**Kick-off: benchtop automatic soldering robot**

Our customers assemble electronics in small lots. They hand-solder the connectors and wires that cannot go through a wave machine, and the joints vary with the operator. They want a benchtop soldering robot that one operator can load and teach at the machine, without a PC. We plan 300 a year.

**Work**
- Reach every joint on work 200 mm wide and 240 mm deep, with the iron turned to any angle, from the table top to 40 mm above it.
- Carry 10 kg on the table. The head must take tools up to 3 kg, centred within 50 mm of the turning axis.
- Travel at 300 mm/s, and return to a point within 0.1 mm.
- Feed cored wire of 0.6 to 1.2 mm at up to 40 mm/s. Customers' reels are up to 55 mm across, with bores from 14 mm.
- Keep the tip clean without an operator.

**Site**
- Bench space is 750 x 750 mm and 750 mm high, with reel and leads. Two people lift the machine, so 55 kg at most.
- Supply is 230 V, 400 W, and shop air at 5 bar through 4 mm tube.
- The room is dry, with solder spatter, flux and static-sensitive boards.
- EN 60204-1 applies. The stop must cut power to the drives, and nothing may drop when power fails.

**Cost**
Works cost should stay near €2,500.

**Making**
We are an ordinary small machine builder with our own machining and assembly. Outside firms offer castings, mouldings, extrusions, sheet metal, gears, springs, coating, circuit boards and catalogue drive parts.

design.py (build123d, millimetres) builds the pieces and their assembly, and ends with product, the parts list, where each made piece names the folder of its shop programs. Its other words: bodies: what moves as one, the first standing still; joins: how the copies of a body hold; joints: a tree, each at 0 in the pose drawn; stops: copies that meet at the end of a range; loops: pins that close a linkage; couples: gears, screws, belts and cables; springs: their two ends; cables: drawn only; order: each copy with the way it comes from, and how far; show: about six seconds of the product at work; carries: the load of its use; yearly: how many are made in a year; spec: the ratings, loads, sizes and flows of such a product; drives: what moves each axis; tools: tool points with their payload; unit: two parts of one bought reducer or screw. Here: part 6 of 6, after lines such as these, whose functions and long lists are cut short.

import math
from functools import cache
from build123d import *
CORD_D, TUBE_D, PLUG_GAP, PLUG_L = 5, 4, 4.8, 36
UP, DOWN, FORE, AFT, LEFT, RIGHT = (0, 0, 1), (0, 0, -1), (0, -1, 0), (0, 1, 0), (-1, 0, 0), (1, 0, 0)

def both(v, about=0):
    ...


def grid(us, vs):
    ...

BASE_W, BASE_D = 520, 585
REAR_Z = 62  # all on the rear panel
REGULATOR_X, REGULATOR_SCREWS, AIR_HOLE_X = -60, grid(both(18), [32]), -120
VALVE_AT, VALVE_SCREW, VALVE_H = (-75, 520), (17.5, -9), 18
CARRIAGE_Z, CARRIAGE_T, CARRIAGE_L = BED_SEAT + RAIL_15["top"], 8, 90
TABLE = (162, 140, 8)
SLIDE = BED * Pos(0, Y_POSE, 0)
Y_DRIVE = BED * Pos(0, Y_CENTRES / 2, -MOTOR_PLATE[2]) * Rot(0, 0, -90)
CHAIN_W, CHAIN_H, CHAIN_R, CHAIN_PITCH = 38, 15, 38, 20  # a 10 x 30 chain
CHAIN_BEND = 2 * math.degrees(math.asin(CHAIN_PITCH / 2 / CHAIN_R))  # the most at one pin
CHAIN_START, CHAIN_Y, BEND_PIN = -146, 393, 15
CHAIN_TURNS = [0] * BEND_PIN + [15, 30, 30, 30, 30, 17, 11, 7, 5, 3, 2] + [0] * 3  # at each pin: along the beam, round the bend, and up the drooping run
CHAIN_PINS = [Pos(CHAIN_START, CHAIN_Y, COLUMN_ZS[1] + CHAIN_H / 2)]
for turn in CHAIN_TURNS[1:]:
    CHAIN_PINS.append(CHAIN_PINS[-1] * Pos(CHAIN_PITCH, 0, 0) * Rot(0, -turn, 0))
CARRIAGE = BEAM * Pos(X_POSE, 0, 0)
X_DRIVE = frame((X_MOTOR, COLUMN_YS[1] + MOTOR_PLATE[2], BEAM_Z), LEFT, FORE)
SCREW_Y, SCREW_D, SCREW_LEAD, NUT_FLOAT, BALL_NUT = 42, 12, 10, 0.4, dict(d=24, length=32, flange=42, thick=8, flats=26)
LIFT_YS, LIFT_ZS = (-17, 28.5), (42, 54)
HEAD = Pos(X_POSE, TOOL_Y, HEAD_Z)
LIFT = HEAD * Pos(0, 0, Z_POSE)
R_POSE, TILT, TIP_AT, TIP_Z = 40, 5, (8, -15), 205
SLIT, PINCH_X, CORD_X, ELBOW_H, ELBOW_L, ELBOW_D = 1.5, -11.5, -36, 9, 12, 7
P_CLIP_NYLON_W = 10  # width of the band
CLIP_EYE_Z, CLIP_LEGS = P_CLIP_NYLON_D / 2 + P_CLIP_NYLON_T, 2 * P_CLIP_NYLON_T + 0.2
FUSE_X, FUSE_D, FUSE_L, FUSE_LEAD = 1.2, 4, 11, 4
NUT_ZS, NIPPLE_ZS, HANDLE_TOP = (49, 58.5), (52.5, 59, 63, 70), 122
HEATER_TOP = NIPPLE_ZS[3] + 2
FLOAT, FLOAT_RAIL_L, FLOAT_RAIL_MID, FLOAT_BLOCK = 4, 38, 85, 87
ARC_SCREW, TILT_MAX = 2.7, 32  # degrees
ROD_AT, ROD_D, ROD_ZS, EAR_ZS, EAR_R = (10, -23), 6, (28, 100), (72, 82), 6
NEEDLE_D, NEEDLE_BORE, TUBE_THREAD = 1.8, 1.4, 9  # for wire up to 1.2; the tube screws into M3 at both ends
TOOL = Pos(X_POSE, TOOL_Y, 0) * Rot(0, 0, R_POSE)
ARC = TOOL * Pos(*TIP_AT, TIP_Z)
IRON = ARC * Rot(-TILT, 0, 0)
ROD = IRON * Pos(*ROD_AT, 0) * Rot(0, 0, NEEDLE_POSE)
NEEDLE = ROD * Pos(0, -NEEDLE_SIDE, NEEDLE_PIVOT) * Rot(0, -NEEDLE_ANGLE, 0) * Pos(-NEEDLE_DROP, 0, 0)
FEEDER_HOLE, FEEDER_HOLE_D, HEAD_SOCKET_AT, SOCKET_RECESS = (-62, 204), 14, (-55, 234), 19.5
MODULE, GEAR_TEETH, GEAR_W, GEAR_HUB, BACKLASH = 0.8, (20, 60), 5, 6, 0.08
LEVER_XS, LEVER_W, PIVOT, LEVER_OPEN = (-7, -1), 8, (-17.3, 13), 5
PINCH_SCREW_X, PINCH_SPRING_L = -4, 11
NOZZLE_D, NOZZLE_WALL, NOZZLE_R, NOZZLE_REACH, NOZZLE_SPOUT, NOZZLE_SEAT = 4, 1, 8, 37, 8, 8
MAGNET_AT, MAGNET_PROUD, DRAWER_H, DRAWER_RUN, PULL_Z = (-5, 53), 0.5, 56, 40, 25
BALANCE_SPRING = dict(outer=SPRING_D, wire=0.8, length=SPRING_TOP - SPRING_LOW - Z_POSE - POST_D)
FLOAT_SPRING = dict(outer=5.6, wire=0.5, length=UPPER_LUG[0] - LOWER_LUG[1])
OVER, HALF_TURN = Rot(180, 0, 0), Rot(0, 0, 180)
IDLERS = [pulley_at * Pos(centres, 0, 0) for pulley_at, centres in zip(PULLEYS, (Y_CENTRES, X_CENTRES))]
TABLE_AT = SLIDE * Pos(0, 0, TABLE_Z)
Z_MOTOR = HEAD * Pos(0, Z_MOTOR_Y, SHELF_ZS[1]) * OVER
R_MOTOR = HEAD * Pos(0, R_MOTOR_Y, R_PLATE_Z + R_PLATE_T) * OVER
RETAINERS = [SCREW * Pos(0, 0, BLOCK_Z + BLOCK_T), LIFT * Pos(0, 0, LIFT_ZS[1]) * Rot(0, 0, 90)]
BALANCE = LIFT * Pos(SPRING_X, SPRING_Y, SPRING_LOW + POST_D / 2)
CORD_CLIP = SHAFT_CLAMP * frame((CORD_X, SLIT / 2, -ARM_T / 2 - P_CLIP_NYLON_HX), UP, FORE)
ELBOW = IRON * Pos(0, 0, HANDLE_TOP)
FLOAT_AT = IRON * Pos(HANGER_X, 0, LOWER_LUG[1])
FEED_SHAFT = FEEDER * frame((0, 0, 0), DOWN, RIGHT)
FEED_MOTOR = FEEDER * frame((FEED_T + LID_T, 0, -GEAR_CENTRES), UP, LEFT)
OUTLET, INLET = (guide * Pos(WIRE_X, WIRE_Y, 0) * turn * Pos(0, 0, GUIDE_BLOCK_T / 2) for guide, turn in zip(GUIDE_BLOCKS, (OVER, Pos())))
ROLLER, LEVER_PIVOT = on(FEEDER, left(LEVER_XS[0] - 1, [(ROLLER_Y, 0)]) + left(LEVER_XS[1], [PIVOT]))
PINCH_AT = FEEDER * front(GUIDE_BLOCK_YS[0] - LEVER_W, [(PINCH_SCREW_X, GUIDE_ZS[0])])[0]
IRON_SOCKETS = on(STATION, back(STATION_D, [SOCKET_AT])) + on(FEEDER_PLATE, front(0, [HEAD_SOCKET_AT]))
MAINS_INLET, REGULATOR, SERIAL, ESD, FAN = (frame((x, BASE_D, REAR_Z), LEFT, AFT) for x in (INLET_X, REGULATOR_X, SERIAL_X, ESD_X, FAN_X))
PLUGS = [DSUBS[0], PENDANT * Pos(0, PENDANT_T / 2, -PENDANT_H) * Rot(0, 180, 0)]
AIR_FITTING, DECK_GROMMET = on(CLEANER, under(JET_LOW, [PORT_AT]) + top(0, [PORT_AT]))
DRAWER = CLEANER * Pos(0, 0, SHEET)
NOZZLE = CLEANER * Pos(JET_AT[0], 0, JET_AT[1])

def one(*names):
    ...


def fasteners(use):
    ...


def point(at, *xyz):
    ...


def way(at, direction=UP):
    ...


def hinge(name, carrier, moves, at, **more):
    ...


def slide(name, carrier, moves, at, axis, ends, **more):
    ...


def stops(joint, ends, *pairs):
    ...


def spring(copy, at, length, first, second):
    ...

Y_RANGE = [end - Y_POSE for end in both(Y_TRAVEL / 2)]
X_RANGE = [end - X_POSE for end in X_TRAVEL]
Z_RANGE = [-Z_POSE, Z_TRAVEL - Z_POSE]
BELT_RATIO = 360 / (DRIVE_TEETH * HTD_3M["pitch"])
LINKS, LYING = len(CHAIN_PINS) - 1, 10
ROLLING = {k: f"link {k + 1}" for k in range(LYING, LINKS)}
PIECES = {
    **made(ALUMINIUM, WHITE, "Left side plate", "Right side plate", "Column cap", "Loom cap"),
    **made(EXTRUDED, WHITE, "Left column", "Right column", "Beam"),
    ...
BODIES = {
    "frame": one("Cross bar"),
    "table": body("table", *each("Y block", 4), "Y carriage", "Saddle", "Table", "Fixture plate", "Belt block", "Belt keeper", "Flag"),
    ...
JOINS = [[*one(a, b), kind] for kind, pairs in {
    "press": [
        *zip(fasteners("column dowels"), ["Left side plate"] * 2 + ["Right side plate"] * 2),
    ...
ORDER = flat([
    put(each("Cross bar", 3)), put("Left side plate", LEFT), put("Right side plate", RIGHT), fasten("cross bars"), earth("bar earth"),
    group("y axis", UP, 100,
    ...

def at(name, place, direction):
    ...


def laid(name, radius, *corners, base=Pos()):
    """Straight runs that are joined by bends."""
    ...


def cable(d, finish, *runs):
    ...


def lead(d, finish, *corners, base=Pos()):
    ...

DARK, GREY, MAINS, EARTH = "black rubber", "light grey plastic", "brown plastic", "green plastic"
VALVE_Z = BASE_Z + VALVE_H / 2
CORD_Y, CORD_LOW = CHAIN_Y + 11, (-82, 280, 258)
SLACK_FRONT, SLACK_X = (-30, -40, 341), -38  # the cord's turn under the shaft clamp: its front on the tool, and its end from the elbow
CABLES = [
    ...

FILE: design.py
    cable(CORD_D, GREY,
          laid("head", 18, point(IRON_SOCKETS[1], 0, 0, 22), point(IRON_SOCKETS[1], 0, 0, 40), point(HEAD, -45.2, 12, HEAD_SOCKET_AT[1]), point(HEAD, -45.2, 12, 20)),
          at("head", (-68, 298, 320), (-1, 0, -6)), at("head", CORD_LOW, (0.1, -1, 0)), at("head", (-66, 250, 305), (1, -0.4, 3)),
          *[at("tool", point(CORD_CLIP, 0, y, CLIP_EYE_Z), way(TOOL, RIGHT)) for y in both(-P_CLIP_NYLON_W / 2)],
          # Between the clip and the iron the cord lies in one loose turn, which gives the slack for the whole tilt and for the float
          at("tool", point(TOOL, *SLACK_FRONT), way(TOOL, LEFT)),
          *[at("iron", point(ELBOW, x, 0, ELBOW_H), way(ELBOW, RIGHT)) for x in (SLACK_X, -ELBOW_L, -2)]),
    # in the handle: one core to the thermal fuse, the other four to the heater
    *[cable(d, finish, laid("iron", 0, (x / 2, 0, HANDLE_TOP + ELBOW_H - 2), (x, 0, z), base=IRON)) for d, finish, x, z in ((1.4, "red plastic", FUSE_X, HEATER_TOP + FUSE_L + 2), (2.4, GREY, -2.2, HEATER_TOP))],
    # The feed tube's loop stands forward of the head. Its 550 mm reach the foot of Z's stroke with R half a turn round
    cable(3, "white plastic", at("head", point(OUTLET, 0, 0, 26 - TUBE_THREAD), DOWN), at("head", point(OUTLET, 0, 0, 28), DOWN), at("head", (-120, 160, 385), (0.1, -1, -0.8)),
          at("head", (-90, 75, 299), (1, 0.1, -0.9)), at("head", (-30, 160, 272), (0.2, 1, -0.05)),
          at("needle", point(NEEDLE, 0, 0, 18), way(NEEDLE, DOWN)), at("needle", point(NEEDLE, 0, 0, 16 - TUBE_THREAD), way(NEEDLE, DOWN))),
    cable(5, "orange plastic", at("frame", point(PLUGS[1], 0, 0, PLUG_L - 8), DOWN), at("frame", point(PLUGS[1], 0, 0, PLUG_L), DOWN), at("frame", (244, 331, 123), (1, -0.9, 0)),
          at("frame", (268, 290, 112), (0.3, -0.7, -1)), at("frame", (266, 235, 20), (-0.2, -0.5, -1)), at("frame", (235, 170, 2.5), (-0.3, -1, 0)), at("frame", (240, 20, 2.5), FORE),
          at("frame", (211, -46, 16), (-1, 0, 0.7)),
          at("frame", point(PLUGS[0], 0, 0, PLUG_L), AFT), at("frame", point(PLUGS[0], 0, 0, PLUG_L - 8), AFT)),
    lead(TUBE_D, "blue plastic", point(REGULATOR, 18, 0, 16), (AIR_HOLE_X, BASE_D + 16, REAR_Z), (AIR_HOLE_X, 562, REAR_Z), (AIR_HOLE_X, 562, VALVE_Z), (VALVE_AT[0], 562, VALVE_Z), (VALVE_AT[0], VALVE_AT[1] + 16, VALVE_Z)),
    lead(TUBE_D, "blue plastic", (VALVE_AT[0], VALVE_AT[1] - 16, VALVE_Z), (VALVE_AT[0], 474, VALVE_Z), (VALVE_AT[0], 474, 84), (DECK_GROMMET.position.X, 474, 84), point(DECK_GROMMET, 0, 0, -36),
         point(AIR_FITTING, 0, 0, 3)),
]


def chain_turns(x, last):
    """The head moves from last to x, and the chain's bend rolls half as far. Two pins in the bend take what closes the chain."""
    shift, middle = x / (2 * CHAIN_PITCH), BEND_PIN + round((x + last) / (4 * CHAIN_PITCH))
    return {name: round(sum(turn * max(0, 1 - abs(k - shift - j)) for j, turn in enumerate(CHAIN_TURNS)) - CHAIN_TURNS[k], 2) for k, name in ROLLING.items() if k - middle not in (2, 6)}


def played(*moves):
    steps, pose = [], dict.fromkeys(("x", "y", "r", "feed"), 0)
    for seconds, move in moves:
        count, start = math.ceil(abs(move.get("x", pose["x"]) - pose["x"]) / (2 * CHAIN_PITCH)), pose
        for k in range(1, count + 1):
            part = {name: round(start[name] + (end - start[name]) * k / count, 2) for name, end in move.items()}
            steps.append({"move": part | chain_turns(part["x"], pose["x"]), "seconds": round(seconds / count, 2), "steady": True})
            pose = pose | part
        steps += [] if count else [{"move": move, "seconds": seconds}]
    return steps


product = {
    "name": "Benchtop soldering robot",
    "yearly": 300,
    "pieces": PIECES,
    "bodies": BODIES,
    "joins": JOINS,
    "joints": [
        slide("y", "frame", "table", SLIDE * Pos(0, 0, CARRIAGE_Z), AFT, Y_RANGE),
        slide("x", "frame", "head", CARRIAGE, RIGHT, X_RANGE),
        slide("z", "head", "lift", LIFT * Pos(0, 0, LIFT_ZS[0]), UP, Z_RANGE, after={"x": X_RANGE[1]}),  # the whole stroke is free beside the table; over it, the tip meets the work first
        hinge("r", "lift", "tool", LIFT * Pos(0, 0, sum(LIFT_ZS) / 2), range=[-180, 180]),
        hinge("feed", "head", "feed shaft", FEED_SHAFT),
        hinge("y motor", "frame", "y rotor", Y_DRIVE),
        hinge("y idler", "frame", "y idler", IDLERS[0]),
        hinge("x motor", "frame", "x rotor", X_DRIVE),
        hinge("x idler", "frame", "x idler", IDLERS[1]),
        hinge("z screw", "head", "z screw", RETAINERS[0]),
        hinge("z motor", "head", "z rotor", Z_MOTOR * OVER),
        hinge("spline nut", "head", "spline nut", HEAD),
        hinge("r motor", "head", "r rotor", R_MOTOR * OVER),
        hinge("feed motor", "head", "feed rotor", FEED_MOTOR * OVER),
        hinge("tilt", "tool", "slider", ARC * Rot(0, -90, 0), range=[0, TILT_MAX - TILT], holds_by=[fasteners("tilt")[0], "Arc plate-1"]),
        slide("float", "slider", "iron", FLOAT_AT, way(IRON), (0, FLOAT)),
        hinge("needle", "iron", "needle", ROD * Pos(0, 0, sum(EAR_ZS) / 2), holds_by=[*fasteners("rod"), "Needle rod-1"]),
        hinge("pinch", "head", "lever", LEVER_PIVOT, range=[0, LEVER_OPEN]),
        hinge("roller", "lever", "roller", ROLLER),
        slide("drawer", "frame", "drawer", DRAWER, AFT, (0, DRAWER_RUN), comes_out=True),  # the magnet keeps it shut; past its run it leaves the case
        hinge("fan", "frame", "fan", FAN),
        *[hinge(name, ROLLING.get(k - 1, "frame"), name, CHAIN_PINS[k] * Rot(90, 0, 0), range=[-CHAIN_TURNS[k], CHAIN_BEND - CHAIN_TURNS[k]], limp=True) for k, name in ROLLING.items()],
    ],
    "loops": [{"between": [ROLLING[LINKS - 1], "head"], "at": point(CHAIN_PINS[-1], 0, 0, 0), "axis": list(FORE)}],
    "stops": [
        *stops("y", Y_RANGE, ("Y carriage", "Buffer"), ("Y carriage", "Buffer-2")),
        *stops("x", X_RANGE, ("X carriage", "Buffer-3"), ("X carriage", "Buffer-4")),
        *stops("z", Z_RANGE, ("Z slide", "Bumper"), ("Z slide", "Bumper-2")),
        *stops("tilt", (0, TILT_MAX - TILT), *grid(fasteners("tilt"), ["Arc plate"])),
        *stops("float", (0, FLOAT), ("Hanger screw", "Iron slider"), ("Iron holder", "Iron slider")),
        *stops("pinch", (0, LEVER_OPEN), ("Pinch lever", "Guide block"), ("Pinch lever", "Guide block-2")),
        *stops("drawer", [0], ("Waste drawer", "Magnet")),
    ],
    "couples": [
        {"follows": "y motor", "drive": "y", "ratio": BELT_RATIO, "between": one("Drive pulley", "Belt block"), "belt": "Y belt-1"},
        {"follows": "y idler", "drive": "y motor", "between": one("Idler", "Drive pulley"), "belt": "Y belt-1"},
        {"follows": "x motor", "drive": "x", "ratio": BELT_RATIO, "between": one("Drive pulley-2", "Belt block-2"), "belt": "X belt-1"},
        {"follows": "x idler", "drive": "x motor", "between": one("Idler-2", "Drive pulley-2"), "belt": "X belt-1"},
        {"follows": "z screw", "drive": "z", "ratio": -360 / SCREW_LEAD, "between": one("Ball screw", "Ball nut"), "unit": True},
        {"follows": "z motor", "drive": "z screw", "between": one("Z pulley", "Screw pulley"), "belt": "Z belt-1"},
        {"follows": "spline nut", "drive": "r", "ratio": 1, "between": one("Spline nut", "Spline shaft")},
        {"follows": "r motor", "drive": "spline nut", "between": one("R pulley", "Nut pulley"), "belt": "R belt-1"},
        {"follows": "feed motor", "drive": "feed", "ratio": -GEAR_TEETH[1] / GEAR_TEETH[0], "between": one("Feed pinion", "Feed gear")},
    ],
    "springs": [
        spring("Balance spring", BALANCE, BALANCE_SPRING["length"], "lift", "head"),
        spring("Float spring", FLOAT_AT, FLOAT_SPRING["length"], "iron", "slider"),
        spring("Pinch spring", PINCH_AT, PINCH_SPRING_L, "lever", "head"),
    ],
    "drives": [  # on 24 V. Rated: what the stepper still gives at top speed; peak: four fifths of its holding torque
        {"joint": "y", "by": one("Belt motor", "Belt rotor"), "rated": 70, "peak": 100, "speed": 300},
        {"joint": "x", "by": one("Belt motor-2", "Belt rotor-2"), "rated": 70, "peak": 100, "speed": 300},
        {"joint": "z", "by": one("Head motor", "Head rotor"), "rated": 60, "peak": 185, "speed": 300, "brake": True},
        {"joint": "r", "by": one("Head motor-2", "Head rotor-2"), "rated": 0.5, "peak": 1, "speed": 300},
        {"joint": "feed", "by": one("Feed motor", "Feed rotor"), "rated": 0.35, "peak": 0.6, "speed": 420},
    ],
    "tools": [
        {"on": "Tip-1", "at": point(IRON, 0, 0, 0), "payload_kg": 3},
        {"on": "Table-1", "at": point(TABLE_AT, 0, 0, TABLE[2]), "payload_kg": 10},
    ],
    "cables": CABLES,
    "order": ORDER,
    "show": played(
        (0.8, {"needle": 183, "z": 16}),
        (1, {"x": 120, "y": 120, "r": -90}),
        (1, {"x": -20, "y": -45, "r": 0}),
        (0.5, {"z": -29}),
        (1, {"feed": 360, "x": 15}),
        (0.4, {"z": 16}),
        (1.2, {"x": -169.5, "y": -140, "r": 170}),
        (0.5, {"z": -9}),
    ),
    "carries": [{"on": ["Table-1"], "newtons": 100}],
    "spec": {
        "grams": 48000,
        "volts": 230, "watts": 400, "hot": {"Heater-1": 500},
        "flows": [{"of": "air", "bar": 5, "in": point(AIR_FITTING, 0, 0, -4.8), "out": point(NOZZLE, 0, NOZZLE_SPOUT - NOZZLE_REACH - 1, 0), "bore": 1.2}],
    },
}
